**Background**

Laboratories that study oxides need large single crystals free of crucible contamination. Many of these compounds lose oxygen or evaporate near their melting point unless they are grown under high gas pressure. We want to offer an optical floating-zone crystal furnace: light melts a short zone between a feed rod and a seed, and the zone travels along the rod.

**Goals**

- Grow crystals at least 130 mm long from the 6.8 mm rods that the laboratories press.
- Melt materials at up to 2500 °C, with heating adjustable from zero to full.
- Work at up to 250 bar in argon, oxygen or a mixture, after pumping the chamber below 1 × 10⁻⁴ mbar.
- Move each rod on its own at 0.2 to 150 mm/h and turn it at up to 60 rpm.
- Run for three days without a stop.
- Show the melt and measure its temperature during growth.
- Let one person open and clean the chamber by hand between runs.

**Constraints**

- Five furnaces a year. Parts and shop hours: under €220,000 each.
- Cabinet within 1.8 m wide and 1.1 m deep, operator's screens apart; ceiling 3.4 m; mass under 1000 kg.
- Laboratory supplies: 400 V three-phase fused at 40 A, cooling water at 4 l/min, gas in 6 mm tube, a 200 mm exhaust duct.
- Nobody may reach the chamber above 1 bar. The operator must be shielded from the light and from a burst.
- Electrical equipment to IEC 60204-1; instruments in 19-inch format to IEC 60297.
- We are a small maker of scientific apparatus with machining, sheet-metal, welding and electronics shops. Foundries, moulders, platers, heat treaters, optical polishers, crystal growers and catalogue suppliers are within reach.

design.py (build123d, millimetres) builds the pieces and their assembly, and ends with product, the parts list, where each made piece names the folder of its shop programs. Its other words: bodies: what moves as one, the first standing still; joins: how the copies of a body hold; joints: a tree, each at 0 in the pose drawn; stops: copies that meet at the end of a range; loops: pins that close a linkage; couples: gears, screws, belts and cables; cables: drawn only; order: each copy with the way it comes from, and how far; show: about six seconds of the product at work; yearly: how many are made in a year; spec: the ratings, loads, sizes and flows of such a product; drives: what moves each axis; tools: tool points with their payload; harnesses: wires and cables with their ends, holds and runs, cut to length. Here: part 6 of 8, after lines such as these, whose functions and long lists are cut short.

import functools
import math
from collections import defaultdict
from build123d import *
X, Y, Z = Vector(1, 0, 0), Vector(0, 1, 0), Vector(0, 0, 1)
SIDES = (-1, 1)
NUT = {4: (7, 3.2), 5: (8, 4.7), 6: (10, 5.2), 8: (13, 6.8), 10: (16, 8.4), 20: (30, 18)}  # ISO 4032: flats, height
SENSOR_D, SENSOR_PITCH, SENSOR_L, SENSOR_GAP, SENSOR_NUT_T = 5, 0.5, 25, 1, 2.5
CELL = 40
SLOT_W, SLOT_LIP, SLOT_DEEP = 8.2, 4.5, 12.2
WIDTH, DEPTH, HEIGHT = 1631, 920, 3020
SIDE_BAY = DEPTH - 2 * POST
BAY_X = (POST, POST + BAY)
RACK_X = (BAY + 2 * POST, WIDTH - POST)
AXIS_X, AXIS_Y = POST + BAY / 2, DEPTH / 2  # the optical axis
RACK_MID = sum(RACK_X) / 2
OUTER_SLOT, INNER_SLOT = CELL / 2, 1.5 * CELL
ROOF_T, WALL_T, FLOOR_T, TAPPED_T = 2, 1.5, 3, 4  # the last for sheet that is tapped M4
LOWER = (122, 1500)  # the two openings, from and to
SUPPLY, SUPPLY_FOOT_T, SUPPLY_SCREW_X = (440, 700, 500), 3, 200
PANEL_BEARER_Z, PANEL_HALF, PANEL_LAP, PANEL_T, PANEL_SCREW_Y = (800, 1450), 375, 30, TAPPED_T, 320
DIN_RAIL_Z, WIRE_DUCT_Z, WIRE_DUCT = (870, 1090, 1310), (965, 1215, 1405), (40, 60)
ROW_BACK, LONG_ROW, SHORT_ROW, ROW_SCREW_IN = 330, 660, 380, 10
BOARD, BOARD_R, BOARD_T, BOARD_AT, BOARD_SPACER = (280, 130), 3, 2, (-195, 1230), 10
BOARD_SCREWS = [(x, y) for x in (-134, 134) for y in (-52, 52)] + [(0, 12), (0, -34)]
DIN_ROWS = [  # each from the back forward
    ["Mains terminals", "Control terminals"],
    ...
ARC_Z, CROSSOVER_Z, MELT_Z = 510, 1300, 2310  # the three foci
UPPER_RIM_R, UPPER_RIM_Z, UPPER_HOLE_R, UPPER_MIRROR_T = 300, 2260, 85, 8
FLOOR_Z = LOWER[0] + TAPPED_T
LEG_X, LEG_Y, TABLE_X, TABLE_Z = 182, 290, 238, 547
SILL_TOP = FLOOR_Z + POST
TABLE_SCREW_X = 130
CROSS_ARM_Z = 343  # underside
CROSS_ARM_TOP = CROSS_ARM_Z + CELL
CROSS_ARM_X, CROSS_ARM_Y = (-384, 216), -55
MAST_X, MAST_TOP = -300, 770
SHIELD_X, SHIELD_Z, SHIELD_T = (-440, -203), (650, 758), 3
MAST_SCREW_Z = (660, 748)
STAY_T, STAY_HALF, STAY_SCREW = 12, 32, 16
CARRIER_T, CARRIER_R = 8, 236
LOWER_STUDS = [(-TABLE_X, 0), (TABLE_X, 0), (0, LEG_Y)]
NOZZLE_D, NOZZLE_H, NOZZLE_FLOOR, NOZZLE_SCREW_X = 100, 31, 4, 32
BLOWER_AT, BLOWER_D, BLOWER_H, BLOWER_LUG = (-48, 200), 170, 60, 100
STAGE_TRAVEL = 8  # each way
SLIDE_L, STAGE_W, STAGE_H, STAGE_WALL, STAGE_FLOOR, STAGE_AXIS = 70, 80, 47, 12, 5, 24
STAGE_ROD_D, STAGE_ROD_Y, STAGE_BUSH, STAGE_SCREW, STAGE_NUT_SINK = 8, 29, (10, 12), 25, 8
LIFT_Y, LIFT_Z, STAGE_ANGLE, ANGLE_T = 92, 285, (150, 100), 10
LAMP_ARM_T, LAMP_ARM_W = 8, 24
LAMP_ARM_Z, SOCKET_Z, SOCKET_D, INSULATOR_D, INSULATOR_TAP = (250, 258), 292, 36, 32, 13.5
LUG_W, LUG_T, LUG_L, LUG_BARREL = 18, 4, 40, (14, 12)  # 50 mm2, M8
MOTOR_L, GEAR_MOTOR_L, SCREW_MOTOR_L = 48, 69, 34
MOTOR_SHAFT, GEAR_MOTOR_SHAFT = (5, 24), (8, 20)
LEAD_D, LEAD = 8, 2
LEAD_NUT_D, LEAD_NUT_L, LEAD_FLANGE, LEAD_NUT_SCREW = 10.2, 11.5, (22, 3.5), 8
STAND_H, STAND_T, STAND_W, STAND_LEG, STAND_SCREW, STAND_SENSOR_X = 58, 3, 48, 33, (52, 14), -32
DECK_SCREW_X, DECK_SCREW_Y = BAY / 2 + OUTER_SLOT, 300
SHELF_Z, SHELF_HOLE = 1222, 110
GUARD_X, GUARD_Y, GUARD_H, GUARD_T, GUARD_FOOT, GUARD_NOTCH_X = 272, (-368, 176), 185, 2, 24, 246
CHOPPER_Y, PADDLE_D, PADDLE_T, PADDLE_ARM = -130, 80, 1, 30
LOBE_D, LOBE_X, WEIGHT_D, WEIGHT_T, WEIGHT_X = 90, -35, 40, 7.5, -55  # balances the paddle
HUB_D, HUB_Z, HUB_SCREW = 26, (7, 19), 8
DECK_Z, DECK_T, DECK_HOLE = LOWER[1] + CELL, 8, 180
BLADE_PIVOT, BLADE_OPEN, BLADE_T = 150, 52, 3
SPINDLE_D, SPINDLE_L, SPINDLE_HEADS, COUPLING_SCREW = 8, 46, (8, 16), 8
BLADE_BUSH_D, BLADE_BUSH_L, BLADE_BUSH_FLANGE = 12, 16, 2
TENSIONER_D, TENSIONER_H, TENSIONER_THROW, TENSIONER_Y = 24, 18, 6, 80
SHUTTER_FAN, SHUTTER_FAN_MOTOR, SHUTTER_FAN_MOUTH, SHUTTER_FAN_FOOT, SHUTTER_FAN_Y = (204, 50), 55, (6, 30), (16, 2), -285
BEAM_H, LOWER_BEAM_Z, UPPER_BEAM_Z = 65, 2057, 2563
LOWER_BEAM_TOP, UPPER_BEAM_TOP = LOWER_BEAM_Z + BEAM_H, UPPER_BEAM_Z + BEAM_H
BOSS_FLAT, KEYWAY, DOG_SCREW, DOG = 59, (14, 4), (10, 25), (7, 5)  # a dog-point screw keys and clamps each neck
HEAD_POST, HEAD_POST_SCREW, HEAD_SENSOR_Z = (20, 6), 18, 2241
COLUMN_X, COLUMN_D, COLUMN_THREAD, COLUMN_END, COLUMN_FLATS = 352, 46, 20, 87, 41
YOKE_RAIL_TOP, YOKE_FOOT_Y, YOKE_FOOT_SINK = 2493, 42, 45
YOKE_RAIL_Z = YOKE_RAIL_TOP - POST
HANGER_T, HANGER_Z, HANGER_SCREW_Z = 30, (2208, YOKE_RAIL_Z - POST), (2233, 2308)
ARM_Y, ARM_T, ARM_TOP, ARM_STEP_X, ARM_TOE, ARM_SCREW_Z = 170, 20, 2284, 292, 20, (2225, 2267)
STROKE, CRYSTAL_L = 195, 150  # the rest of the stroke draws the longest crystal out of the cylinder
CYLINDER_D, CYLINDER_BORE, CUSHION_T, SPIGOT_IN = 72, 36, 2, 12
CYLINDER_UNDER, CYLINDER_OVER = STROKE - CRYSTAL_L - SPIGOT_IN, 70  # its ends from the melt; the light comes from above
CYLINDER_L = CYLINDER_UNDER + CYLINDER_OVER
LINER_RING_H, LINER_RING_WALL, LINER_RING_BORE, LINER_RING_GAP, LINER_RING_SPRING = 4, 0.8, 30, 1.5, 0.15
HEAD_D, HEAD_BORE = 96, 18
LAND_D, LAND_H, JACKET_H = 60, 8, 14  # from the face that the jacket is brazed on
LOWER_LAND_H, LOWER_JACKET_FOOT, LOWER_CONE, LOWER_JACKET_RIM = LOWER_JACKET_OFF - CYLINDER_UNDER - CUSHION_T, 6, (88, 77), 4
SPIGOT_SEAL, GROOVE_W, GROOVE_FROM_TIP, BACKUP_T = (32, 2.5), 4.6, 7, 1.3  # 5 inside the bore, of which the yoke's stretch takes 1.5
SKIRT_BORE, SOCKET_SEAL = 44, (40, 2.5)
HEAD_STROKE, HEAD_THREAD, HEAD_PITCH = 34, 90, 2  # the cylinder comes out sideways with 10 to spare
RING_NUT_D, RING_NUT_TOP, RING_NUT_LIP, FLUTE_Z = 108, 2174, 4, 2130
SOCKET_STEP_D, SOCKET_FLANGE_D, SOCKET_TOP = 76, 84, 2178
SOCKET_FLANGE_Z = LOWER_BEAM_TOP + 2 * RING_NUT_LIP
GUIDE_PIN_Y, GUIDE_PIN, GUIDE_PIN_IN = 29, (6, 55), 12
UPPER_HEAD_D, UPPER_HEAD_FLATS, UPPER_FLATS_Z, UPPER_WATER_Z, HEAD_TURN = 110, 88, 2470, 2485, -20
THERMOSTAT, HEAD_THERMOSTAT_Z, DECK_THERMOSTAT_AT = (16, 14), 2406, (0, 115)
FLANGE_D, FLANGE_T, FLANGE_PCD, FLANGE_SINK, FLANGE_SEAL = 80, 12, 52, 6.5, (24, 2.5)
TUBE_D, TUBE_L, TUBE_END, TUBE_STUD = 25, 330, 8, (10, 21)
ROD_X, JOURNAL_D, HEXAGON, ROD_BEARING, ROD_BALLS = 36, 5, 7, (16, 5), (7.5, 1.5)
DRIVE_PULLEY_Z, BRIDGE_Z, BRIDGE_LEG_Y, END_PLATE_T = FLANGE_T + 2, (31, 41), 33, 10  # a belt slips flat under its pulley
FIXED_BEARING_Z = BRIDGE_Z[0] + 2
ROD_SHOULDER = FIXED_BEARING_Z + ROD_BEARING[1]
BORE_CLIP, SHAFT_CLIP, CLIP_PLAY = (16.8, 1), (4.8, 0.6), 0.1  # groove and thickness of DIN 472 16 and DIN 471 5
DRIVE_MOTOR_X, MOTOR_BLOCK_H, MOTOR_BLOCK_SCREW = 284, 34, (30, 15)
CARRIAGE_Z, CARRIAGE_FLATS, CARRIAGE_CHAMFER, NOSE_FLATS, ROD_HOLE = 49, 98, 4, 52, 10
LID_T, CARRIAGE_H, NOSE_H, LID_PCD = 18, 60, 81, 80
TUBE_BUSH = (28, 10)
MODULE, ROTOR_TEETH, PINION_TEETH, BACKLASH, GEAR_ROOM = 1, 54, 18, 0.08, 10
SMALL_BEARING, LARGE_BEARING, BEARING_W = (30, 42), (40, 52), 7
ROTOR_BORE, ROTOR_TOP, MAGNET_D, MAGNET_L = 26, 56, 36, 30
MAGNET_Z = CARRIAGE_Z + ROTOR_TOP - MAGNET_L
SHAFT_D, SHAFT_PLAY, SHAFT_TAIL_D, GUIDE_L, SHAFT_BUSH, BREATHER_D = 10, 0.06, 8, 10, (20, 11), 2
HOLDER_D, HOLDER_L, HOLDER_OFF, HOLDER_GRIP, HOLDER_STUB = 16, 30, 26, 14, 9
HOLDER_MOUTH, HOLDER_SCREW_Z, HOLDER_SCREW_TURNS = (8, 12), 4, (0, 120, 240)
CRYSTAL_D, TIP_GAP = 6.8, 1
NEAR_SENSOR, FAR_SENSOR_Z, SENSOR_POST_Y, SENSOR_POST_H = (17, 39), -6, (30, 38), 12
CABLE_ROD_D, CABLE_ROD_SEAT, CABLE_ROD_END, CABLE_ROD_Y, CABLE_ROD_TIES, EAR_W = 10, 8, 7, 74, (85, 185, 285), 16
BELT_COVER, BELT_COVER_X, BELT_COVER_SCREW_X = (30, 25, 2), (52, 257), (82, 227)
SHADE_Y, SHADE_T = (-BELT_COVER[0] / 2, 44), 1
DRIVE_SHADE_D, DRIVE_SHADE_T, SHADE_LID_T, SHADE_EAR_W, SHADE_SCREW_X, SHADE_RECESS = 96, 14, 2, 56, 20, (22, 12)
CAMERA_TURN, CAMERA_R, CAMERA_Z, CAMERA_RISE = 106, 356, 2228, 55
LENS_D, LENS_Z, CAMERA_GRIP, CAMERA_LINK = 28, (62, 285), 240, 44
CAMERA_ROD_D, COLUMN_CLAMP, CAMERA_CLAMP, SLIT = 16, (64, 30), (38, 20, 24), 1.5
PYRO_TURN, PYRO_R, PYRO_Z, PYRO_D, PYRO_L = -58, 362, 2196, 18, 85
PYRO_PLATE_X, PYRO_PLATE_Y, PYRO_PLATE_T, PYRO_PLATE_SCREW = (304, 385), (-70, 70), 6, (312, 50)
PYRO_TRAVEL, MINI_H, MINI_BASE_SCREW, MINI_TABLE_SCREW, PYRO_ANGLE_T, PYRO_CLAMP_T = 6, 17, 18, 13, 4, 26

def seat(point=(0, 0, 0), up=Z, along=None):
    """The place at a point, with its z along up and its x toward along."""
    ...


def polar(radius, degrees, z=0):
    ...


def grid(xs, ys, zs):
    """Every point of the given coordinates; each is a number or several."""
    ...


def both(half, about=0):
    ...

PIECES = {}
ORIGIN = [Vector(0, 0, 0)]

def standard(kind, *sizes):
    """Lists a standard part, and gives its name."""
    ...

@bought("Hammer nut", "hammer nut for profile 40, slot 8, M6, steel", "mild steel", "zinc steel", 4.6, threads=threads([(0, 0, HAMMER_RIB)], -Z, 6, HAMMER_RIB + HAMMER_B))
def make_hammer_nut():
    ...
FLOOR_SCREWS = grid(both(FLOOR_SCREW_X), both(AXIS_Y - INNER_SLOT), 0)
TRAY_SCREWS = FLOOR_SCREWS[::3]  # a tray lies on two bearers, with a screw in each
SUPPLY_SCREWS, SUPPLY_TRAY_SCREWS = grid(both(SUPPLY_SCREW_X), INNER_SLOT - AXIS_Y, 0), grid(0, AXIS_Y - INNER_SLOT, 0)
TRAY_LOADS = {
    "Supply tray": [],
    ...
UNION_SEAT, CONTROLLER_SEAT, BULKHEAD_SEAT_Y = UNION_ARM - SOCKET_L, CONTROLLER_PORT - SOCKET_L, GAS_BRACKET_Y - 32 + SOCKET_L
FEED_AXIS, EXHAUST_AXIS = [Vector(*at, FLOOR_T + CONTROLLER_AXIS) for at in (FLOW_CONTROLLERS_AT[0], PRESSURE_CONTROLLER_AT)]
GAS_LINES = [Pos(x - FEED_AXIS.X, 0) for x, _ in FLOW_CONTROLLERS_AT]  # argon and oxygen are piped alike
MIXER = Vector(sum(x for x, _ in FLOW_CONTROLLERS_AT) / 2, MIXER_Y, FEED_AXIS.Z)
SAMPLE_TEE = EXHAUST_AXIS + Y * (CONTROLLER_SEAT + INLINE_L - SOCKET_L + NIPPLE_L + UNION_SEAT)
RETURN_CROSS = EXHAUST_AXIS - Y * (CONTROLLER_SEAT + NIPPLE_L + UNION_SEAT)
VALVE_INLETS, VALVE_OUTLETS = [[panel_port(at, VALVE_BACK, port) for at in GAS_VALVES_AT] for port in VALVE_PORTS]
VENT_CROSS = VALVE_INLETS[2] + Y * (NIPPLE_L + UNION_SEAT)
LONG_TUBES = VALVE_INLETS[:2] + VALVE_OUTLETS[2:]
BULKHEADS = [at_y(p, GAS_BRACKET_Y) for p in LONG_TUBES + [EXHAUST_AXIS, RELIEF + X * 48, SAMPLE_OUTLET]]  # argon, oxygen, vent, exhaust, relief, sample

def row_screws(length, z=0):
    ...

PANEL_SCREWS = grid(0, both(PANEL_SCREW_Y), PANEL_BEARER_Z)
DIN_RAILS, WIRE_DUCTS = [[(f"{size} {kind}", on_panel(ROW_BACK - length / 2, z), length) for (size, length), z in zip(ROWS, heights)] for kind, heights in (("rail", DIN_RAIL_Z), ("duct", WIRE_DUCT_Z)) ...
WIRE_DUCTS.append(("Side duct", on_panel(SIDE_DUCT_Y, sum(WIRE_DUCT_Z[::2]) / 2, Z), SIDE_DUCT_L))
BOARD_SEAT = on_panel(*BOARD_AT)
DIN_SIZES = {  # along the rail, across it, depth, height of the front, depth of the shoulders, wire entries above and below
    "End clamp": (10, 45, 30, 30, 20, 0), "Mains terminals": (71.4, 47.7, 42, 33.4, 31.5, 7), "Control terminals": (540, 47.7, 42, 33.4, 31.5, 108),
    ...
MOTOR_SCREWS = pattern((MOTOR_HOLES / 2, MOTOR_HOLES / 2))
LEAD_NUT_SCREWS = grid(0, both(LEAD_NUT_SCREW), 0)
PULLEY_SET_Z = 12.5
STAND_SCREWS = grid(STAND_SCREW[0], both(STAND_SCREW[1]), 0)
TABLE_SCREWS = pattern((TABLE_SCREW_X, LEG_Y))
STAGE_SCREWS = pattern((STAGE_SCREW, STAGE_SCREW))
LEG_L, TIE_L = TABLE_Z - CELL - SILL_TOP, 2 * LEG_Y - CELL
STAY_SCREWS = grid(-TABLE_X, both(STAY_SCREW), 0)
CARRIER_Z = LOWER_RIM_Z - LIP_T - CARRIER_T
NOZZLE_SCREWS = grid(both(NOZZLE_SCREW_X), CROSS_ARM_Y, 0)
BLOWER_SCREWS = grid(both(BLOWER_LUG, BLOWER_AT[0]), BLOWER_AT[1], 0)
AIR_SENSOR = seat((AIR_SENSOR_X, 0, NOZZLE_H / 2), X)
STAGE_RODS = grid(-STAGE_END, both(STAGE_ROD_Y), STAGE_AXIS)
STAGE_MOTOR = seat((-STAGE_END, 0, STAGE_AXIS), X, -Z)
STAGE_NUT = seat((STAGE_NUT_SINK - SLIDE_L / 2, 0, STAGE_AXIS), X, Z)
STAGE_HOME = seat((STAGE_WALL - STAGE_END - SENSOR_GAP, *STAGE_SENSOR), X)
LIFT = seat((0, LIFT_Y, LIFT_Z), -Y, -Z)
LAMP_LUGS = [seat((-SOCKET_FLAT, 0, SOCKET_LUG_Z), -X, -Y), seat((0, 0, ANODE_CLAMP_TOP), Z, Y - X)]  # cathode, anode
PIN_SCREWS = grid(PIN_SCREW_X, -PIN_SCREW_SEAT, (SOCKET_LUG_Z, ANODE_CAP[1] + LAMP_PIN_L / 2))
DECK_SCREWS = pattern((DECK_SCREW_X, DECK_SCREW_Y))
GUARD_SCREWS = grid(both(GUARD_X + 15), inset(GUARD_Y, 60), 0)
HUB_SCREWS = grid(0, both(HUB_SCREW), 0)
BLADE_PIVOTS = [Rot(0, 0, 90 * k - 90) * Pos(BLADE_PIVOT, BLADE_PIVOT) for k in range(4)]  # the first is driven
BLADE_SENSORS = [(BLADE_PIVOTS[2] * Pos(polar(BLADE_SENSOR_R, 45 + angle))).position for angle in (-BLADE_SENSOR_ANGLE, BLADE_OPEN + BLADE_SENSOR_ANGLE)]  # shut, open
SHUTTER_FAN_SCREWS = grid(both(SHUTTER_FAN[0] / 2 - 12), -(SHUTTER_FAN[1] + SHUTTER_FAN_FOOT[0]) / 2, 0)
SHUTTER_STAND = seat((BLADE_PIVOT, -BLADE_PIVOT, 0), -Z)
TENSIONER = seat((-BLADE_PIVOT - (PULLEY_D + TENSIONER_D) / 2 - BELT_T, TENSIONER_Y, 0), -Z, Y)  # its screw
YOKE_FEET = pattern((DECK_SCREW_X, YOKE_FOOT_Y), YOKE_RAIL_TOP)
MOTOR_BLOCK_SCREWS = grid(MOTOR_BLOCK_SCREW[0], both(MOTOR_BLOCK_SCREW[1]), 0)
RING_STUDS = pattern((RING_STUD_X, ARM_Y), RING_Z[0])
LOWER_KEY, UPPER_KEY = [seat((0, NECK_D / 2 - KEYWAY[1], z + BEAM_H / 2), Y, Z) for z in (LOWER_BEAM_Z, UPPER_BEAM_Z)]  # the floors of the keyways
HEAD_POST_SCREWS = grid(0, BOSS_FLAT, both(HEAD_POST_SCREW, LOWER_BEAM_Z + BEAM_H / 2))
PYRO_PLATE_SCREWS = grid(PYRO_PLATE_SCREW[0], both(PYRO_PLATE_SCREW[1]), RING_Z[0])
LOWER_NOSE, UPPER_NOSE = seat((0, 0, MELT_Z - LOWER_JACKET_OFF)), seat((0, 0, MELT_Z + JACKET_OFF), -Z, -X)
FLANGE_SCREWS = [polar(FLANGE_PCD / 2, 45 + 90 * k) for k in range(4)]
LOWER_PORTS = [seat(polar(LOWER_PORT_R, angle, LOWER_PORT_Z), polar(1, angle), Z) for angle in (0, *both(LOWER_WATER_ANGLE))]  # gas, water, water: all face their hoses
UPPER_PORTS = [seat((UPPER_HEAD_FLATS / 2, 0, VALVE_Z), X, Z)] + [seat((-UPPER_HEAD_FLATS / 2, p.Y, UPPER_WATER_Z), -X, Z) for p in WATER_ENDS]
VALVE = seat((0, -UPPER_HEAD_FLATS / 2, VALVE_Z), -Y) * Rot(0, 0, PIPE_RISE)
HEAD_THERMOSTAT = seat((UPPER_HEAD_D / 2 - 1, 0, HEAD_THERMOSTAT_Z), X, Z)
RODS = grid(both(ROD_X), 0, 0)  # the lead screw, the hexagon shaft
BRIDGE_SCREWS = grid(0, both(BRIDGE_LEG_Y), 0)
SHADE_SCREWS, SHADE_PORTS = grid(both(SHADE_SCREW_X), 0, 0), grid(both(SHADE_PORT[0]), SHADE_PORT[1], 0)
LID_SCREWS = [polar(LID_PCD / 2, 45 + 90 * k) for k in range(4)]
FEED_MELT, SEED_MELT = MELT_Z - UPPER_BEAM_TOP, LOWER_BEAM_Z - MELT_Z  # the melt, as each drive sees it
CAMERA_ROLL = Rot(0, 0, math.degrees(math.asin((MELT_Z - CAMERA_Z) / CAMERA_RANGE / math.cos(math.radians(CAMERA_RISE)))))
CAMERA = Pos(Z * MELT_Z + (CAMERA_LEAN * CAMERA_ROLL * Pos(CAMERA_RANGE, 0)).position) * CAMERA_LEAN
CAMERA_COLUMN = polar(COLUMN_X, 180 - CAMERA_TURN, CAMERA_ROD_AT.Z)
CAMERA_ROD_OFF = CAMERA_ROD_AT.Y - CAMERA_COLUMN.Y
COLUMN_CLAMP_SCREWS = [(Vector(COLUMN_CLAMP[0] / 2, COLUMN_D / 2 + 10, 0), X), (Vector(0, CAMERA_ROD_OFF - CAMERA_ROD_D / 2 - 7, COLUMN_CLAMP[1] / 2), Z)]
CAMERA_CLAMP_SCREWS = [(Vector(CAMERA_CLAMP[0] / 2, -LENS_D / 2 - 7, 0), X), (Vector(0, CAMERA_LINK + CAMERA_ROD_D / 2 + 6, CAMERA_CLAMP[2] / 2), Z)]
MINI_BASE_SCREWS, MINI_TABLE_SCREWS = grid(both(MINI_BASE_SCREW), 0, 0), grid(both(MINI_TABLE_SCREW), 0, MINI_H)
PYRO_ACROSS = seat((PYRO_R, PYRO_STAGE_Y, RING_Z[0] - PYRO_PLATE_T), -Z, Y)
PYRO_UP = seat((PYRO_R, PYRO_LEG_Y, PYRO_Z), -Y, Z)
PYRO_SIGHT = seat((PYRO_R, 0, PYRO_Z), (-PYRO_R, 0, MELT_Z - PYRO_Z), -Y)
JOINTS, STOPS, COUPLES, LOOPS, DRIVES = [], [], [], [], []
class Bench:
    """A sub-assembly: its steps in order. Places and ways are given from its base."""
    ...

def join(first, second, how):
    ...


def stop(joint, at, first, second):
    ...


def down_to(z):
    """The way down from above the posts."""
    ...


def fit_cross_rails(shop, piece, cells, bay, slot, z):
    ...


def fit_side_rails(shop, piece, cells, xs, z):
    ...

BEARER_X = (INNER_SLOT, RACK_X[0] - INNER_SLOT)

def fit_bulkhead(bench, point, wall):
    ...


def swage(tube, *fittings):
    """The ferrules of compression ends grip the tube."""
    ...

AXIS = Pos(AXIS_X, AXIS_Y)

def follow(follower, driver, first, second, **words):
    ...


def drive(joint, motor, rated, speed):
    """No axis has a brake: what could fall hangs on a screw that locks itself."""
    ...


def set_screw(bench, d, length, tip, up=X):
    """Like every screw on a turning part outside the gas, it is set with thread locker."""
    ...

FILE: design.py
def rustproof(material, *fasteners):
    for fastener in fasteners:
        PIECES[fastener] |= {"material": material, "finish": "stainless"}


def fit_pulley(bench, bore, flat, travel):
    """On a shaft along z, its set screw bearing at flat from the axis."""
    name = bench.put(f"Pulley bore {bore}", Location(), Z * travel)
    set_screw(bench, 3, 5, (flat, 0, PULLEY_SET_Z))
    return name


def fit_sensor(bench, nut, side=-1):
    """Its face on z = 0, screwed in from below; its lock nut bears on that side of the wall, at z = nut."""
    bench.put("Limit sensor", Location(), -Z * 30)
    bench.put(standard("Thin nut", SENSOR_D, SENSOR_PITCH), seat((0, 0, nut), Z * side), Z * (side * 20))


def fit_motor(bench, motor, body, plate, turn=0):
    """Its face on z = 0 against a plate of that thickness; turn brings its socket round from +y."""
    names = bench.step([bench.lay(f"{motor} case", Rot(0, 0, turn)), bench.lay(f"{motor} shaft", body=body)], -Z * 30)
    bench.screws("Cap screw", 3, 8, MOTOR_SCREWS, Z, plate)
    return names


def screw_down(shop, name, group, points, along, thick):
    """A sheet with what stands on it, lowered onto its bearers."""
    bench = Bench(group.base, "frame", shop.steps)
    bench.hammer_nuts(points, Z, along)
    bench.bring(name, group, down_to(group.base.position.Z))
    bench.screws("Button screw", 6, 12 if thick <= 4 else 16, points, Z, thick)


def fit_load(tray, load, *moves, length=12):
    piece, at, points, screw = load
    name = tray.put(piece, Pos(*at, FLOOR_T), *moves)
    tray.at(Pos(*at)).screws("Button screw", screw, length, points, -Z)
    return name


def fit_gas_lines(tray, bracket, pressure_controller, *flow_controllers):
    """From the back forward, each piece pushed onto the last; the gas front is pushed onto the open ends."""
    push = (-Y * 20, Z * 250)
    fit_load(tray, bracket, Z * 50, length=8)
    *ends, exhaust, relief, _ = [fit_bulkhead(tray, p, TAPPED_T) for p in BULKHEADS]
    outer = tray.put("Nipple", seat(SAMPLE_TEE + Y * UNION_SEAT, Y), *push)
    tee = tray.put("Union tee", seat(SAMPLE_TEE, Y, Z), *push)
    inner = tray.put("Nipple", seat(SAMPLE_TEE - Y * UNION_SEAT, -Y), *push)
    check = tray.put("Check valve", seat(EXHAUST_AXIS + Y * CONTROLLER_SEAT, Y), *push)  # in the controller's outlet; keeps the exhaust's air out of the empty chamber
    controller = fit_load(tray, pressure_controller, *push)
    swage(outer, exhaust, tee)
    swage(inner, tee, check)
    swage(check, controller)

    back = tray.aside()
    cross = back.put("Union cross", seat(RETURN_CROSS, Y))
    swage(back.put("Nipple", seat(RETURN_CROSS + Y * UNION_SEAT, Y), Y * 20), cross, controller)
    disc = back.put("Burst disc", seat(RETURN_CROSS + X * UNION_SEAT, X), X * 20)
    swage(disc, cross)
    swage(back.put("Relief tube", Location(), X * 20), disc, relief)
    tube = back.put("Return tube", Location(), -Y * 20)
    vent = back.put("Union cross", seat(VENT_CROSS, Y, Z), -Y * 20)
    swage(tube, cross, vent)
    swage(back.put("Nipple", seat(VALVE_INLETS[2], Y), -Y * 20), vent, "Gas valve body-3")
    swage(back.put("Gauge tube", Location(), Z * 20), vent, "Gauge case-1")
    swage(back.put("Pressure switch", seat(VENT_CROSS - Z * UNION_SEAT, -Z, Y), -Z * 20), vent)
    tray.bring("return line", back, *push)

    controllers, mixer = [fit_load(tray, load, X * 20, Z * 250) for load in flow_controllers], tray.aside()
    tee = mixer.put("Union tee", seat(MIXER, X, Z))
    swage(mixer.put("Shut-off valve", seat(MIXER + Z * UNION_SEAT, Z, X), Z * 20), tee)
    for side, controller in zip(SIDES, controllers):
        branch = mixer.at(Pos(MIXER) * Rot(0, 90 + 90 * side, 0) * Pos(-MIXER))
        tube = branch.put("Mixer tube", Location(), -X * 20)
        valve = branch.put("Check valve", seat(FEED_AXIS + Y * CONTROLLER_SEAT, Y), -Y * 20)
        swage(tube, tee, valve)
        swage(valve, controller)
    tray.bring("mixer", mixer, Y * 20, Z * 250)
    for k, (line, controller) in enumerate(zip(GAS_LINES, controllers), 1):
        swage(tray.put("Feed tube", line, -Y * 250), controller, f"Regulator body-{k}")
    for k, (start, end) in enumerate(zip(LONG_TUBES, ends), 1):
        swage(tray.put("Long tube", seat(start, Y), -Y * 850), end, f"Gas valve body-{k}")


def fit_rack_tray(shop, piece, z):
    fit_cross_rails(shop, "Rack rail", 1, RACK_X, INNER_SLOT, z - OUTER_SLOT)
    tray = shop.aside(Pos(RACK_MID, AXIS_Y, z))
    tray.put(piece)
    if piece == "Gas tray":
        fit_gas_lines(tray, *TRAY_LOADS[piece])
    else:
        for load in TRAY_LOADS[piece]:
            fit_load(tray, load, Z * 50)
    screw_down(shop, piece.lower(), tray, TRAY_SCREWS, X, FLOOR_T)


def fit_lamp_supply(shop):
    fit_cross_rails(shop, "Rack rail", 1, RACK_X, INNER_SLOT, LOWER[0] - OUTER_SLOT)
    tray = shop.at(Pos(RACK_MID, AXIS_Y, LOWER[0]))
    tray.hammer_nuts(SUPPLY_SCREWS + SUPPLY_TRAY_SCREWS, Z, X)
    tray.put("Supply tray", Location(), down_to(LOWER[0]))
    tray.screws("Button screw", 6, 12, SUPPLY_TRAY_SCREWS, Z, FLOOR_T)
    tray.put("Lamp supply", Pos(0, 0, FLOOR_T), -Y * DEPTH)
    tray.screws("Button screw", 6, 16, SUPPLY_SCREWS, Z, FLOOR_T + SUPPLY_FOOT_T)


def fit_mounting_plate(shop):
    for z in PANEL_BEARER_Z:
        fit_side_rails(shop, "Side rail", 1, [WIDTH - INNER_SLOT], z)
    side = shop.at(Pos(RACK_X[1], AXIS_Y))
    plate = side.aside()
    plate.put("Mounting plate")
    for (piece, place, length), devices in zip(DIN_RAILS, DIN_ROWS):
        row, x = plate.at(place), 2 * ROW_SCREW_IN - length / 2
        carrier = row.put(piece, Location(), Z * 20)
        row.screws("Button screw", 4, 6, row_screws(length, 1), Z)
        for device in ["End clamp", *devices, "End clamp"]:
            wide = DIN_SIZES[device][0]
            name = row.put(device, Pos(x + wide / 2, 0), X * (length / 2 + 20 - x))
            x += wide
            if device == "End clamp":
                join(name, carrier, "clamp")
    ducts = []
    for piece, place, length in WIRE_DUCTS:
        ducts.append(plate.at(place).put(piece, Location(), Z * 150))
        plate.at(place).screws("Button screw", 4, 6, row_screws(length, 2), Z, sunk=WIRE_DUCT[1])
    board = plate.at(BOARD_SEAT)
    board.step([board.lay("Standoff", Pos(*at)) for at in BOARD_SCREWS], Z * 10)
    board.put("Motor board", Pos(0, 0, BOARD_SPACER), Z * 30)
    board.screws("Cap screw", 3, 8, BOARD_SCREWS, Z, BOARD_SPACER + BOARD_T)
    for (piece, place, _), duct in zip(WIRE_DUCTS, ducts):
        join(plate.at(place).put(f"{piece} lid", Location(), Z * 30), duct, "snap")
    side.hammer_nuts(PANEL_SCREWS, -X, Y)
    side.bring("mounting plate", plate, -X * 20, down_to(PANEL_BEARER_Z[0]))
    side.screws("Button screw", 6, 12, PANEL_SCREWS, -X, PANEL_T)


def fit_stage(bench, name):
    """One slide of the lamp stage on what bench belongs to; gives the bench of the slide."""
    base = bench.put("Stage base", Location(), Y * 100)
    bench.screws("Button screw", 4, 12, STAGE_SCREWS, Z, STAGE_FLOOR)
    slide = bench.aside(body=name)
    block_name = slide.put("Stage slide")
    for side, x, y in ((-1, SLIDE_L / 2, -STAGE_ROD_Y), (1, SLIDE_L / 2, -STAGE_ROD_Y), (1, STAGE_BUSH[1] / 2, STAGE_ROD_Y)):  # on three points
        join(slide.put("Stage bush", seat((side * x, y, STAGE_AXIS), X * -side), X * (side * (SLIDE_L / 2 + 20 - x))), block_name, "press")
    nut = slide.put("Stage nut", STAGE_NUT, -X * 30)
    slide.at(STAGE_NUT).screws("Cap screw", 3, 8, LEAD_NUT_SCREWS, -Z, LEAD_FLANGE[1], STAGE_NUT_SINK)
    bench.bring("stage slide", slide, Y * 100)
    for p in STAGE_RODS:
        join(bench.put("Stage rod", seat(p, X), -X * 120), base, "glue")  # retaining compound
    motor = bench.unit(["Stage motor case", ("Stage motor screw", f"{name} screw")], STAGE_MOTOR, -X * 65)
    bench.at(STAGE_MOTOR).screws("Cap screw", 3, 40, MOTOR_SCREWS, -Z, SCREW_MOTOR_L)
    fit_sensor(bench.at(STAGE_HOME), SENSOR_GAP - STAGE_WALL)
    bench.joint(name, "slide", bench.body, name, (0, 0, STAGE_AXIS), X, both(STAGE_TRAVEL))
    bench.joint(f"{name} screw", "hinge", bench.body, f"{name} screw", STAGE_MOTOR.position, X)
    follow(f"{name} screw", name, motor[1], nut, ratio=-360 / LEAD, unit=True)
    drive(name, motor, 120, 2)
    for end in both(STAGE_TRAVEL):
        stop(name, end, block_name, base)
    return bench.at(body=name)


def fit_lug(bench):
    bench.put("Cable lug", Location(), Z * 20)
    bench.screws("Cap screw", 8, 12, ORIGIN, Z, LUG_T)


def fit_lamp_stage(floor):
    fit_stage(floor.at(Pos(0, 0, FLOOR_Z)), "lamp x")
    top = fit_stage(floor.at(seat((0, 0, FLOOR_Z + STAGE_H), Z, -Y), "lamp x"), "lamp y")
    floor.at(body="lamp y").put("Stage angle", Location(), Z * 30)
    top.screws("Cap screw", 4, 20, STAGE_SCREWS, Z, STAGE_H + ANGLE_T)
    lift = fit_stage(floor.at(LIFT, "lamp y"), "lamp z")
    arm = floor.aside(body="lamp z")
    arm.put("Lamp arm")
    arm.put("Lamp insulator", Location(), Z * 80)
    arm.screws("Cap screw", 6, 20, [(0, 0, LAMP_ARM_Z[0])], -Z)
    arm.screws("Stud", 6, 20, [(0, 0, SOCKET_Z + 8)], Z)
    arm.put("Lamp socket", Location(), Z * 40)
    fit_lug(arm.at(LAMP_LUGS[0]))
    floor.bring("lamp arm", arm, -Y * 60)
    lift.screws("Cap screw", 4, 16, STAGE_SCREWS, Z, STAGE_H + LAMP_ARM_T)


def fit_table(floor):
    for y in both(LEG_Y):
        sill = floor.aside(Pos(0, y, FLOOR_Z))
        sill.put("Table sill", Pos(0, 0, CELL))
        sill.hammer_nuts(grid(both(TABLE_SCREW_X), 0, 0), -Z, X)
        floor.bring("table sill", sill, Z * 30)
    floor.screws("Button screw", 6, 12, TABLE_SCREWS, -Z, -LOWER[0])
    for side in SIDES:
        x, out = side * LEG_X, X * (side * 60)
        floor.rail("Table tie", 1, (x, -TIE_L / 2, SILL_TOP - OUTER_SLOT), Y, TIE_L, Z, out)
        for end in SIDES:
            floor.rail("Table leg", 1, (x, end * LEG_Y, SILL_TOP), Z, LEG_L, X * -end, out)
        floor.rail("Table tie", 1, (x, -TIE_L / 2, CROSS_ARM_Z - OUTER_SLOT), Y, TIE_L, Z, Z * 250)
    for piece, y in (("Cross arm", CROSS_ARM_Y), ("Blower arm", BLOWER_AT[1])):
        points = grid(both(LEG_X), y, CROSS_ARM_Z)
        floor.hammer_nuts(points, Z, Y)
        floor.put(piece, Pos(0, y, CROSS_ARM_Z + OUTER_SLOT), Z * 250)
        floor.screws("Cap screw", 6, 50, points, Z, CELL)
    air = floor.at(Pos(0, 0, CROSS_ARM_TOP))
    air.hammer_nuts(NOZZLE_SCREWS + BLOWER_SCREWS, Z, X)
    air.put("Air nozzle", Location(), Z * 50)
    air.at(AIR_SENSOR).put("Air flow sensor", Location(), Z * 25)
    air.put("Air duct", Location(), Y * 30)
    air.put("Blower", Location(), Y * 30)
    air.screws("Button screw", 6, 12, NOZZLE_SCREWS + BLOWER_SCREWS, Z, NOZZLE_FLOOR)
    for y in both(LEG_Y):
        floor.put("Table rail", Pos(0, y, TABLE_Z - OUTER_SLOT), X * 500)
    for side in SIDES:
        floor.rail("Table tie", 1, (side * TABLE_X, -TIE_L / 2, TABLE_Z - OUTER_SLOT), Y, TIE_L, Z, X * (side * 60))


def fit_mast(floor):
    mast = floor.at(Pos(0, CROSS_ARM_Y))
    mast.rail("Mast", 1, (MAST_X, 0, CROSS_ARM_TOP), Z, MAST_TOP - CROSS_ARM_TOP, Y, -X * 120, ends=(0,))
    stay = mast.at(Pos(0, 0, TABLE_Z))
    stay.hammer_nuts(STAY_SCREWS, Z, Y)
    stay.put("Mast stay", Location(), Z * 240)
    stay.screws("Cap screw", 6, 20, STAY_SCREWS, Z, STAY_T)
    for piece, side, x in (("Igniter shield", -1, 0), ("Igniter", 1, MAST_X)):
        points = grid(MAST_X, side * CELL / 2, MAST_SCREW_Z)
        mast.hammer_nuts(points, Y * side, Z)
        mast.put(piece, Pos(x, side * CELL / 2), Y * (side * 30))
        mast.screws("Button screw", 6, 12, points, Y * side, SHIELD_T)


def fit_lamp_module(shop):
    fit_cross_rails(shop, "Bay rail", 1, BAY_X, INNER_SLOT, LOWER[0] - OUTER_SLOT)
    group = shop.aside(AXIS * Pos(0, 0, LOWER[0]))
    group.put("Bay floor")
    floor = group.at(Pos(0, 0, -LOWER[0]))
    fit_lamp_stage(floor)
    fit_table(floor)
    fit_mast(floor)
    studs = lambda z: [Vector(*stud, z) for stud in LOWER_STUDS]
    floor.hammer_nuts(studs(TABLE_Z)[:2], Z, Y)
    floor.hammer_nuts(studs(TABLE_Z)[2:], Z, X)
    floor.screws("Stud", 6, 80, studs(TABLE_Z + 70), Z)
    floor.nuts(6, studs(TABLE_Z), Z, 80)
    floor.nuts(6, studs(CARRIER_Z - NUT[6][1]), Z, 40)
    carrier = floor.put("Mirror carrier", Pos(0, 0, CARRIER_Z), Z * 30)
    floor.nuts(6, studs(CARRIER_Z + CARRIER_T), Z, 20)
    join(floor.put("Lower mirror", Location(), Z * 30, Vector(14, 5, 9), Vector(8, 3, 170)), carrier, "rests")
    lamp = floor.at(body="lamp z")
    bulb, *electrodes = lamp.unit(["Lamp bulb", "Lamp cathode", "Lamp anode"], Location(), Z * 480)
    for electrode in electrodes:
        join(electrode, bulb, "glue")  # caps set in high-temperature ceramic cement
    collars = "Lamp socket-1", lamp.put("Anode clamp", Location(), Z * 30)
    for collar, electrode, screw in zip(collars, electrodes, PIN_SCREWS):
        lamp.put("Clamp screw", seat(screw, -Y), -Y * 30)
        join(collar, electrode, "clamp")
    fit_lug(lamp.at(LAMP_LUGS[1]))
    screw_down(shop, "lamp module", group, FLOOR_SCREWS, X, TAPPED_T)


def fit_chopper(shop):
    fit_side_rails(shop, "Side rail", 1, BEARER_X, SHELF_Z - OUTER_SLOT)
    shelf = shop.aside(AXIS * Pos(0, 0, SHELF_Z))
    shelf.put("Shelf")
    foot = Pos(0, CHOPPER_Y, TAPPED_T)
    stand = shelf.aside(foot)
    stand.put("Motor stand")
    face = stand.at(Pos(0, 0, STAND_H - STAND_T) * Rot(0, 0, 180))
    motor = fit_motor(face, "Stepper", "chopper", STAND_T)
    rotor = face.at(body="chopper")
    rotor.put("Chopper hub", Location(), Z * 30)
    set_screw(rotor, 4, 10, (MOTOR_SHAFT[0] / 2 - 0.5, 0, sum(HUB_Z) / 2))
    fit_sensor(face.at(Pos(-STAND_SENSOR_X, 0, HUB_Z[1] - SENSOR_GAP)), STAND_T + SENSOR_GAP - HUB_Z[1], 1)
    paddle = rotor.aside(Pos(0, 0, HUB_Z[1]))
    paddle.put("Chopper paddle")
    paddle.put("Chopper weight", Pos(WEIGHT_X, 0, PADDLE_T), Z * 20)
    paddle.screws("Button screw", 4, 8, [(WEIGHT_X, 0, 0)], -Z)
    rotor.bring("paddle", paddle, Z * 20)
    rotor.screws("Button screw", 4, 8, HUB_SCREWS, Z, HUB_Z[1] + PADDLE_T)
    shelf.bring("chopper", stand, Z * 50)
    shelf.at(foot).screws("Button screw", 4, 8, STAND_SCREWS, Z, STAND_T)
    shelf.put("Chopper guard", Pos(0, 0, TAPPED_T), Z * 150)
    shelf.screws("Button screw", 4, 6, GUARD_SCREWS, Z, TAPPED_T + GUARD_T)
    screw_down(shop, "shelf", shelf, DECK_SCREWS, Y, TAPPED_T)
    face.joint("chopper", "hinge", "frame", "chopper", (0, 0, 0), Z)
    drive("chopper", motor, 0.2, 3600)


def fit_shutter(shop):
    fit_side_rails(shop, "Side rail", 1, BEARER_X, DECK_Z - OUTER_SLOT)
    deck = shop.aside(AXIS * Pos(0, 0, DECK_Z))
    plate, top, pulleys = deck.put("Shutter deck"), DECK_T + BLADE_BUSH_FLANGE, []
    under = seat((0, 0, -BLADE_BUSH_L - 0.1), -Z)
    names = ["shutter", "blade 2", "blade 3", "blade 4"]
    for k, (pivot, name) in enumerate(zip(BLADE_PIVOTS, names)):
        join(deck.put("Blade bush", pivot * Pos(0, 0, top), Z * 30), plate, "press")
        blade = deck.at(pivot * Pos(0, 0, top) * Rot(0, 0, BLADE_OPEN), name)
        blade.put(("Low spindle", "High spindle")[k % 2], Location(), Z * 60)
        blade.put("Shutter blade", Pos(0, 0, SPINDLE_HEADS[k % 2]), Z * 30)
        blade.screws("Button screw", 4, 8, HUB_SCREWS, Z, SPINDLE_HEADS[k % 2] + BLADE_T)
        pulleys.append(fit_pulley(blade.at(under), SPINDLE_D, SPINDLE_D / 2 - 0.02, 40))
        blade.joint(name, "hinge", "frame", name, (0, 0, 0), Z, None if k else (-BLADE_OPEN, 0))
    face = top + SPINDLE_HEADS[0] - SENSOR_GAP
    for p in BLADE_SENSORS:
        fit_sensor(deck.at(Pos(p + Z * face)), -face)
    belt = deck.put("Shutter belt", Pos(0, 0, top) * under, in_place="wound")  # endless, and slipped over the pulleys
    deck.at(TENSIONER).put("Belt tensioner", Pos(TENSIONER_THROW, 0), Z * 30)
    deck.at(TENSIONER).screws("Cap screw", 4, 25, ORIGIN, Z, TENSIONER_H)
    for name, wheel in zip(names[1:], pulleys[1:]):
        follow(name, "shutter", wheel, pulleys[0], belt=belt)
    below = deck.at(SHUTTER_STAND)
    coupling = below.at(Pos(0, 0, SPINDLE_L - top + 1) * Rot(0, 0, 180), "shutter")
    coupling.put("Shaft coupling", Location(), Z * 30)
    set_screw(coupling, 4, 6, (SPINDLE_D / 2 - 0.02, 0, -COUPLING_SCREW))
    stand = below.aside()
    stand.put("Motor stand")
    motor = fit_motor(stand.at(seat((0, 0, STAND_H), -Z, -X)), "Gear stepper", "shutter", STAND_T, 90)
    below.bring("shutter motor", stand, Z * 60)
    below.screws("Button screw", 4, 8, STAND_SCREWS, Z, STAND_T)
    set_screw(coupling, 4, 6, (GEAR_MOTOR_SHAFT[0] / 2 - 0.5, 0, COUPLING_SCREW))
    drive("shutter", motor, 2, 30)
    deck.put("Thermostat", seat((*DECK_THERMOSTAT_AT, 0), -Z), -Z * 15)
    screw_down(shop, "shutter deck", deck, DECK_SCREWS, Y, DECK_T)


def fit_shutter_fan(shop):
    """After the lower yoke, whose drive comes in over its place."""
    fan = shop.at(AXIS * Pos(0, SHUTTER_FAN_Y, DECK_Z + DECK_T))
    fan.put("Shutter fan", Location(), Z * 120, -Y * 300)
    fan.screws("Button screw", 4, 8, SHUTTER_FAN_SCREWS, Z, SHUTTER_FAN_FOOT[1])


def fit_mini_stage(bench, name, plate):
    names = bench.unit(["Mini stage base", ("Mini stage table", name)], Location(), Y * 40)
    bench.screws("Cap screw", 3, plate + 4, MINI_BASE_SCREWS, -Z, plate)
    bench.joint(name, "slide", bench.body, name, (0, 0, MINI_H), X, both(PYRO_TRAVEL))
    drive(name, names, 20, 2)
    return bench.at(body=name)


def fit_pyrometer(holder):
    side = holder.at(Rot(0, 0, PYRO_TURN))
    group = side.aside()
    group.put("Pyrometer plate")
    table = fit_mini_stage(group.at(PYRO_ACROSS), "pyrometer across", PYRO_PLATE_T)
    group.at(body=table.body).put("Pyrometer angle", Location(), -Z * 30)
    table.screws("Cap screw", 3, 8, MINI_TABLE_SCREWS, Z, PYRO_ANGLE_T)
    table = fit_mini_stage(group.at(PYRO_UP, table.body), "pyrometer up", PYRO_ANGLE_T)
    head = group.at(body=table.body)
    head.put("Pyrometer clamp", Location(), X * 40)
    table.screws("Cap screw", 3, 30, MINI_TABLE_SCREWS, Z, PYRO_CLAMP_T)
    head.at(PYRO_SIGHT).put("Pyrometer head", Location(), -Z * 70)
    set_screw(head.at(PYRO_SIGHT), 4, 5, (PYRO_D / 2, 0, 0))
    side.bring("pyrometer", group, -Z * 30)
    side.screws("Cap screw", 5, 16, PYRO_PLATE_SCREWS, -Z, PYRO_PLATE_T)


def fit_upper_mirror(shop):
    bay = shop.at(AXIS)
    for side in SIDES:
        for end in SIDES:
            x, group = side * DECK_SCREW_X, bay.aside()
            group.put("Mirror hanger", seat((x, end * SIDE_BAY / 2, 0), Z, X * -end))
            group.screws("Button screw", 8, 20, grid(x, end * SIDE_BAY / 2, HANGER_SCREW_Z), Y * end, SLOT_LIP)
            group.put("Mirror arm", seat((0, end * ARM_Y, 0), Z, X * side), Y * (-end * 30))
            group.screws("Cap screw", 8, 35, grid(x, end * ARM_Y, ARM_SCREW_Z), Y * -end, ARM_T / 2)
            bay.bring("mirror hanger", group, down_to(HANGER_Z[0]))
    fit_side_rails(shop, "Yoke rail", 4, BEARER_X, YOKE_RAIL_Z)
    studs = lambda z: [Vector(p.X, p.Y, z) for p in RING_STUDS]
    holder = bay.aside()
    carrier = holder.put("Mirror ring")
    holder.screws("Stud", 6, 70, RING_STUDS, -Z, 58)
    holder.nuts(6, studs(HANGER_Z[0] + ARM_TOE + NUT[6][1]), -Z, 50)
    fit_pyrometer(holder)
    bay.bring("mirror ring", holder, down_to(HANGER_Z[0]))
    bay.nuts(6, studs(HANGER_Z[0]), -Z, 20)
    join(bay.put("Upper mirror", Location(), down_to(UPPER_RIM_Z)), carrier, "rests")


def fit_spigot_seals(bench, tip, backup, seal):
    groove = tip - GROOVE_FROM_TIP
    bench.put(backup, Pos(0, 0, groove), Z * 20)
    bench.put(standard("O ring", *seal), Pos(0, 0, groove + BACKUP_T + seal[1] / 2), Z * 20)


def fit_face_seal(bench, seal):
    bench.put(standard("O ring", *seal), Pos(0, 0, 0.38 * seal[1]), -Z * 20)


def fit_head(bench, piece, jacket, nose, land, ports):
    head, end = bench.put(piece), bench.at(nose)
    join(end.put(jacket, Location(), Z * (land + 30)), head, "braze")
    washer = end.put("Cushion washer", Pos(0, 0, land), Z * 30)
    join(washer, head, "press")
    fit_spigot_seals(end, land + CUSHION_T + SPIGOT_IN, "Backup ring", SPIGOT_SEAL)
    for port in ports:
        bench.at(port).put("Tube fitting", Location(), Z * 20)
    return head, washer


def fit_pressure_tube(bench, rod, melt):
    """The closed tube with the shaft that lies wholly in the gas."""
    group = bench.aside()
    tube = group.put("Pressure tube")
    fit_face_seal(group, FLANGE_SEAL)
    shaft = group.aside(body=f"{rod} rotor")
    shaft.put(f"{rod.title()} shaft")
    shaft.put("Shaft guide", Pos(0, 0, MAGNET_Z - GUIDE_L), Z * 70)
    magnet = shaft.put("Inner magnet", Pos(0, 0, MAGNET_Z), Z * 60)
    shaft.put("Shaft guide", Pos(0, 0, MAGNET_Z + MAGNET_L), Z * 30)
    shaft.nuts(SHAFT_TAIL_D, [(0, 0, MAGNET_Z + MAGNET_L + GUIDE_L)], Z, 15)
    group.bring("shaft", shaft, -Z * 130)
    join(group.put("Shaft bush", Location(), Z * melt), tube, "press")
    holder = group.at(Pos(0, 0, melt + HOLDER_OFF), shaft.body)
    holder.put("Rod holder", Location(), -Z * 20)
    holder.put("Oxide rod", Location(), -Z * 20)
    for turn in HOLDER_SCREW_TURNS:
        set_screw(holder, 3, 4, polar(CRYSTAL_D / 2, turn, HOLDER_SCREW_Z), polar(1, turn))
    rustproof("nickel alloy K-500", standard("Nut", SHAFT_TAIL_D), standard("Set screw", 3, 4))  # they lie in the oxygen
    bench.bring("pressure tube", group, Z * (20 - melt))
    bench.screws("Cap screw", 6, 16, FLANGE_SCREWS, Z, FLANGE_T - FLANGE_SINK, FLANGE_SINK)
    return magnet


def fit_carriage(bench, rod):
    """The collar that turns and carries the outer magnet; gives its nut, pinion, rotor and magnet."""
    group, turning = bench.aside(Pos(0, 0, CARRIAGE_Z), f"{rod} carriage"), f"{rod} rotor"
    lid = group.put("Carriage lid")
    join(group.put("Carriage bush", Location(), -Z * 20), lid, "press")
    nut = group.put("Pull nut", Pos(RODS[0]), -Z * 20)
    group.at(Pos(RODS[0])).screws("Cap screw", 3, 8, LEAD_NUT_SCREWS, -Z, LEAD_FLANGE[1])
    core = group.aside()
    rotor = core.at(body=turning).put("Magnet rotor")
    magnet = core.at(body=turning).put("Outer magnet", Pos(0, 0, ROTOR_TOP - MAGNET_L), Z * 40)
    join(magnet, rotor, "glue")  # epoxy for 180 C
    small = core.unit(["Small bearing outer", ("Small bearing inner", turning)], Pos(0, 0, LID_T - BEARING_W), -Z * 20)
    large = core.unit(["Large bearing outer", ("Large bearing inner", turning)], Pos(0, 0, ROTOR_TOP - BEARING_W), Z * 20)
    group.bring("magnet rotor", core, Z * 30)
    pinion = group.at(body=f"{rod} pinion").put("Pinion", Pos(ROD_X, 0, LID_T + 0.05), Z * 60)
    housing = group.put("Carriage housing", Location(), Z * 60)
    join(group.put("Carriage bush", Pos(0, 0, NOSE_H - TUBE_BUSH[1]), Z * 20), housing, "press")
    group.screws("Cap screw", 4, 20, LID_SCREWS, -Z, -5, 5)
    for (outer, inner), case in ((small, lid), (large, housing)):
        join(outer, case, "press")
        join(inner, rotor, "press")
    bench.bring("carriage", group, Z * TUBE_L)
    return nut, pinion, rotor, magnet


def fit_rod_plate(group, piece, behind, bodies, seats, toward):
    """Bridge or end plate with its two bearings; behind turns its sensor to the back of the cabinet."""
    plate, inners = group.put(piece, behind), []
    for p, body in zip(RODS, bodies):
        outer, inner = group.unit(["Rod bearing outer", ("Rod bearing inner", body)], Pos(p + Z * seats), toward * 20)
        if piece == "Drive bridge":
            join(outer, plate, "press")
            join(group.put("Bore circlip", Pos(p + Z * ROD_SHOULDER), toward * 20), plate, "snap")
        inners.append(inner)
    return inners

def fit_pull_drive(bench, rod, melt):
    pull, turn, bodies = f"{rod} pull", f"{rod} turn", (f"{rod} screw", f"{rod} hexagon")
    inner_magnet = fit_pressure_tube(bench, rod, melt)
    hanging = bench.way(Z)[2] < 0
    bridge, behind = bench.aside(), Rot(0, 0, 180 * hanging)
    near = fit_rod_plate(bridge, "Drive bridge", behind, bodies, FIXED_BEARING_Z, Z)
    fit_sensor(bridge.at(behind * Pos(*NEAR_SENSOR, CARRIAGE_Z - SENSOR_GAP)), BRIDGE_Z[0] + SENSOR_GAP - CARRIAGE_Z)
    rods, pulleys = [], []
    for piece, p, body in zip(("Pull screw", "Hexagon shaft"), RODS, bodies):
        rods.append(bridge.at(Pos(p), body).put(piece, Location(), Z * 40))
        if piece == "Pull screw":
            join(bridge.at(Pos(p), body).put("Shaft circlip", Pos(0, 0, FIXED_BEARING_Z - SHAFT_CLIP[1]), -Z * 25), rods[-1], "snap")
        pulleys.append(fit_pulley(bridge.at(Pos(p + Z * DRIVE_PULLEY_Z), body), JOURNAL_D, JOURNAL_D / 2 - 0.5, -25))
    bench.bring("drive bridge", bridge, Z * (TUBE_L + 20))
    bench.screws("Cap screw", 5, 35, BRIDGE_SCREWS, Z, BRIDGE_Z[1])
    nut, pinion, rotor, outer_magnet = fit_carriage(bench, rod)
    join(inner_magnet, outer_magnet, "magnet")  # through the tube's wall; it slips at 18 N or 0.9 N m, and hangs 1 lower than drawn
    end = bench.aside(Pos(0, 0, TUBE_L))
    far = fit_rod_plate(end, "Drive end plate", behind, bodies, 0, -Z)
    face = NOSE_FLATS / 2 + SENSOR_GAP
    fit_sensor(end.at(behind * seat((0, face, FAR_SENSOR_Z), -Y)), face - SENSOR_POST_Y[1])
    bench.put("Cable rod", behind * Pos(0, CABLE_ROD_Y), Z * 20)
    bench.bring("drive end plate", end, Z * 40)
    bench.nuts(TUBE_STUD[0], [(0, 0, TUBE_L + END_PLATE_T)], Z, 20)
    for inner, shaft in zip(near + far, rods * 2):
        join(inner, shaft, "press")  # the journals are k5, drawn at their nominal size
    bench.joint(pull, "slide", "frame", f"{rod} carriage", (0, 0, MAGNET_Z), Z, (0, STROKE))
    bench.joint(turn, "hinge", f"{rod} carriage", f"{rod} rotor", (0, 0, MAGNET_Z), Z)
    for side, body, wheel, joint, motor, bore, rating in zip(SIDES, bodies, pulleys, (pull, turn), ("Gear stepper", "Stepper"), (GEAR_MOTOR_SHAFT[0], MOTOR_SHAFT[0]), ((300, 0.6), (0.7, 420))):
        site, shaft = bench.at(seat((side * DRIVE_MOTOR_X, 0, 0), Z, X * side)), f"{joint} motor"
        group = site.aside()
        group.put("Motor block")
        names = fit_motor(group.at(seat((0, 0, MOTOR_BLOCK_H), -Z, -X)), motor, shaft, MOTOR_BLOCK_H - BRIDGE_Z[0], 180 * (site.way(Y)[1] < 0))
        driver = fit_pulley(group.at(seat((0, 0, DRIVE_PULLEY_Z), Z, -X), shaft), bore, bore / 2 - 0.5, -40)
        site.bring("drive motor", group, Z * 50)
        belt = bench.put("Drive belt", Pos(side * (DRIVE_MOTOR_X + ROD_X) / 2, 0, DRIVE_PULLEY_Z), in_place="wound")  # endless, and slipped under the pulleys
        site.screws("Cap screw", 5, 40, MOTOR_BLOCK_SCREWS, Z, MOTOR_BLOCK_H)
        cover = bench.at(seat(along=X * side))
        cover.step([cover.lay("Cover standoff", Pos(x, 0)) for x in BELT_COVER_SCREW_X], Z * 30)
        cover.put("Belt cover", Location(), Z * 40)
        if hanging:
            middle = sum(BELT_COVER_X) / 2
            bench.put("Light shade", Pos(side * middle, 0, BELT_COVER[1]) * behind * Pos(-middle, 0), Z * 20)
        cover.screws("Button screw", 4, 8, grid(BELT_COVER_SCREW_X, 0, BELT_COVER[1]), Z, SHADE_T * hanging)
        bench.joint(body, "hinge", "frame", body, (side * ROD_X, 0, ROD_SHOULDER), Z)
        site.joint(shaft, "hinge", "frame", shaft, (0, 0, MOTOR_BLOCK_H), Z)
        if joint == pull:
            follow(body, pull, rods[0], nut, ratio=-360 / LEAD, unit=True)
        else:
            follow(body, turn, pinion, rotor, ratio=-ROTOR_TEETH / PINION_TEETH)
        follow(shaft, body, driver, wheel, belt=belt)
        drive(joint, names, *rating)
    at = (ROD_X, 0, CARRIAGE_Z + LID_T + GEAR_ROOM / 2)
    bench.joint(f"{rod} pinion", "slide", bodies[1], f"{rod} pinion", at, Z, (0, STROKE))
    LOOPS.append({"between": [f"{rod} pinion", f"{rod} carriage"], "at": bench.point(at), "axis": bench.way(Z)})


def fit_drive_shade(bench):
    shade = bench.aside()
    body = shade.put("Drive shade")
    join(shade.put("Drive shade lid", Pos(0, 0, DRIVE_SHADE_T), Z * 15), body, "braze")
    for p in SHADE_PORTS:
        shade.put("Tube fitting", seat(p, -Z), -Z * 20)
    bench.bring("drive shade", shade, Z * 40)
    bench.screws("Cap screw", 4, 25, SHADE_SCREWS, Z, DRIVE_SHADE_T + SHADE_LID_T)


def fit_camera(yoke, column):
    side = yoke.at(Rot(0, 0, CAMERA_TURN))
    post = side.at(Pos(CAMERA_COLUMN))
    clamp = post.put("Column clamp", Location(), -Z * 400)
    rod = post.put("Camera rod", seat((-COLUMN_CLAMP[0] / 2, CAMERA_ROD_OFF, 0), X), X * 80)
    for (point, up), length in zip(COLUMN_CLAMP_SCREWS, (50, 25)):
        post.screws("Cap screw", 6, length, [point], up)
    camera = side.aside(CAMERA)
    lens = camera.put("Camera lens", CAMERA_ROLL)
    camera.put("Camera filter head", CAMERA_ROLL, -Z * 20)
    link = camera.put("Camera clamp", Pos(0, 0, CAMERA_GRIP), Z * 80)
    camera.put("Camera body", CAMERA_ROLL, Z * 20)
    side.bring("camera", camera, X * 40)
    for (point, up), length in zip(CAMERA_CLAMP_SCREWS, (35, 20)):
        side.at(CAMERA * Pos(0, 0, CAMERA_GRIP)).screws("Cap screw", 5, length, [point], up)
    for pair in ((clamp, column), (clamp, rod), (link, rod), (link, lens)):
        join(*pair, "clamp")


def fit_yoke(shop):
    bay = shop.at(AXIS)
    upper = bay.aside()
    upper.put("Upper beam")
    columns = [upper.put("Column", Pos(x, 0), -Z * 100) for x in both(COLUMN_X)]
    upper.nuts(COLUMN_THREAD, grid(both(COLUMN_X), 0, UPPER_BEAM_TOP), Z, 30)
    head = upper.aside(Rot(0, 0, HEAD_TURN))
    _, upper_washer = fit_head(head, "Upper head", "Water jacket", UPPER_NOSE, LAND_H, UPPER_PORTS)
    head.at(HEAD_THERMOSTAT).put("Thermostat", Location(), Z * 15)
    upper.bring("upper head", head, -Z * 80)
    upper.put("Dog screw", UPPER_KEY, Y * 40)
    fit_pull_drive(upper.at(seat((0, 0, UPPER_BEAM_TOP))), "feed", FEED_MELT)
    fit_camera(upper, columns[0])
    bay.hammer_nuts(YOKE_FEET, Z, Y)
    bay.step([bay.lay("Yoke foot", Pos(p)) for p in YOKE_FEET], Z * 50)
    bay.bring("upper yoke", upper, down_to(LOWER_BEAM_Z))
    bay.screws("Cap screw", 6, 100, YOKE_FEET, Z, UPPER_BEAM_TOP - YOKE_RAIL_TOP - YOKE_FOOT_SINK, YOKE_FOOT_SINK)

    lower = bay.aside()
    lower.put("Lower beam")
    nut = lower.at(body="ring nut").put("Ring nut", Location(), Z * 30)
    socket = lower.put("Head socket", Location(), Z * 130)
    lower.put("Dog screw", LOWER_KEY, Y * 40)
    join(lower.put(standard("Dowel", *GUIDE_PIN), Pos(0, GUIDE_PIN_Y, SOCKET_FLANGE_Z - GUIDE_PIN_IN), Z * 70), socket, "press")
    fit_spigot_seals(lower, SOCKET_TOP, "Socket backup ring", SOCKET_SEAL)
    head = lower.aside(body="lower head")
    lower_head, lower_washer = fit_head(head, "Lower head", "Lower jacket", LOWER_NOSE, LOWER_LAND_H, LOWER_PORTS)
    lower.bring("lower head", head, Z * 40)
    fit_pull_drive(lower.at(seat((0, 0, LOWER_BEAM_Z), -Z)), "seed", SEED_MELT)
    lower.put("Head sensor post", Location(), Y * 20)
    lower.screws("Button screw", 5, 12, HEAD_POST_SCREWS, Y, HEAD_POST[1])
    face = HEAD_D / 2 + SENSOR_GAP
    fit_sensor(lower.at(seat((0, face, HEAD_SENSOR_Z), -Y)), face - BOSS_FLAT - HEAD_POST[1])
    glass, foot = lower.aside(body="lower head"), Pos(0, 0, MELT_Z - CYLINDER_UNDER + SPIGOT_IN)
    cylinder = glass.put("Pressure cylinder", Pos(0, 0, MELT_Z - CYLINDER_UNDER + CYLINDER_L / 2))
    carrier = glass.put("Liner ring", foot, -Z * 40)
    join(carrier, cylinder, "clamp")
    join(glass.put("Liner", foot * Pos(0, 0, LINER_RING_WALL), Z * CYLINDER_L), carrier, "rests")
    lower.bring("cylinder", glass, Z * 150)
    join(cylinder, lower_washer, "rests")
    bay.bring("lower yoke", lower, -Z * 135, -Y * 368, Z * 60, -Y * 300)
    bay.nuts(COLUMN_THREAD, grid(both(COLUMN_X), 0, LOWER_BEAM_Z), -Z, 30)
    fit_drive_shade(bay.at(seat((0, 0, LOWER_BEAM_Z - TUBE_L - END_PLATE_T), -Z, -X)))
    turns = 360 * HEAD_STROKE / HEAD_PITCH
    bay.joint("ring nut", "hinge", "frame", "ring nut", (0, 0, LOWER_BEAM_TOP + 2), Z, (0, turns))
    bay.joint("lower head", "slide", "frame", "lower head", (0, 0, RING_NUT_TOP), Z, (-HEAD_STROKE, 0))
    follow("lower head", "ring nut", lower_head, nut, ratio=-HEAD_PITCH / 360)
    stop("ring nut", 0, cylinder, upper_washer)
    stop("ring nut", turns, lower_head, socket)


VALVE_PLACE = AXIS * Rot(0, 0, HEAD_TURN) * VALVE
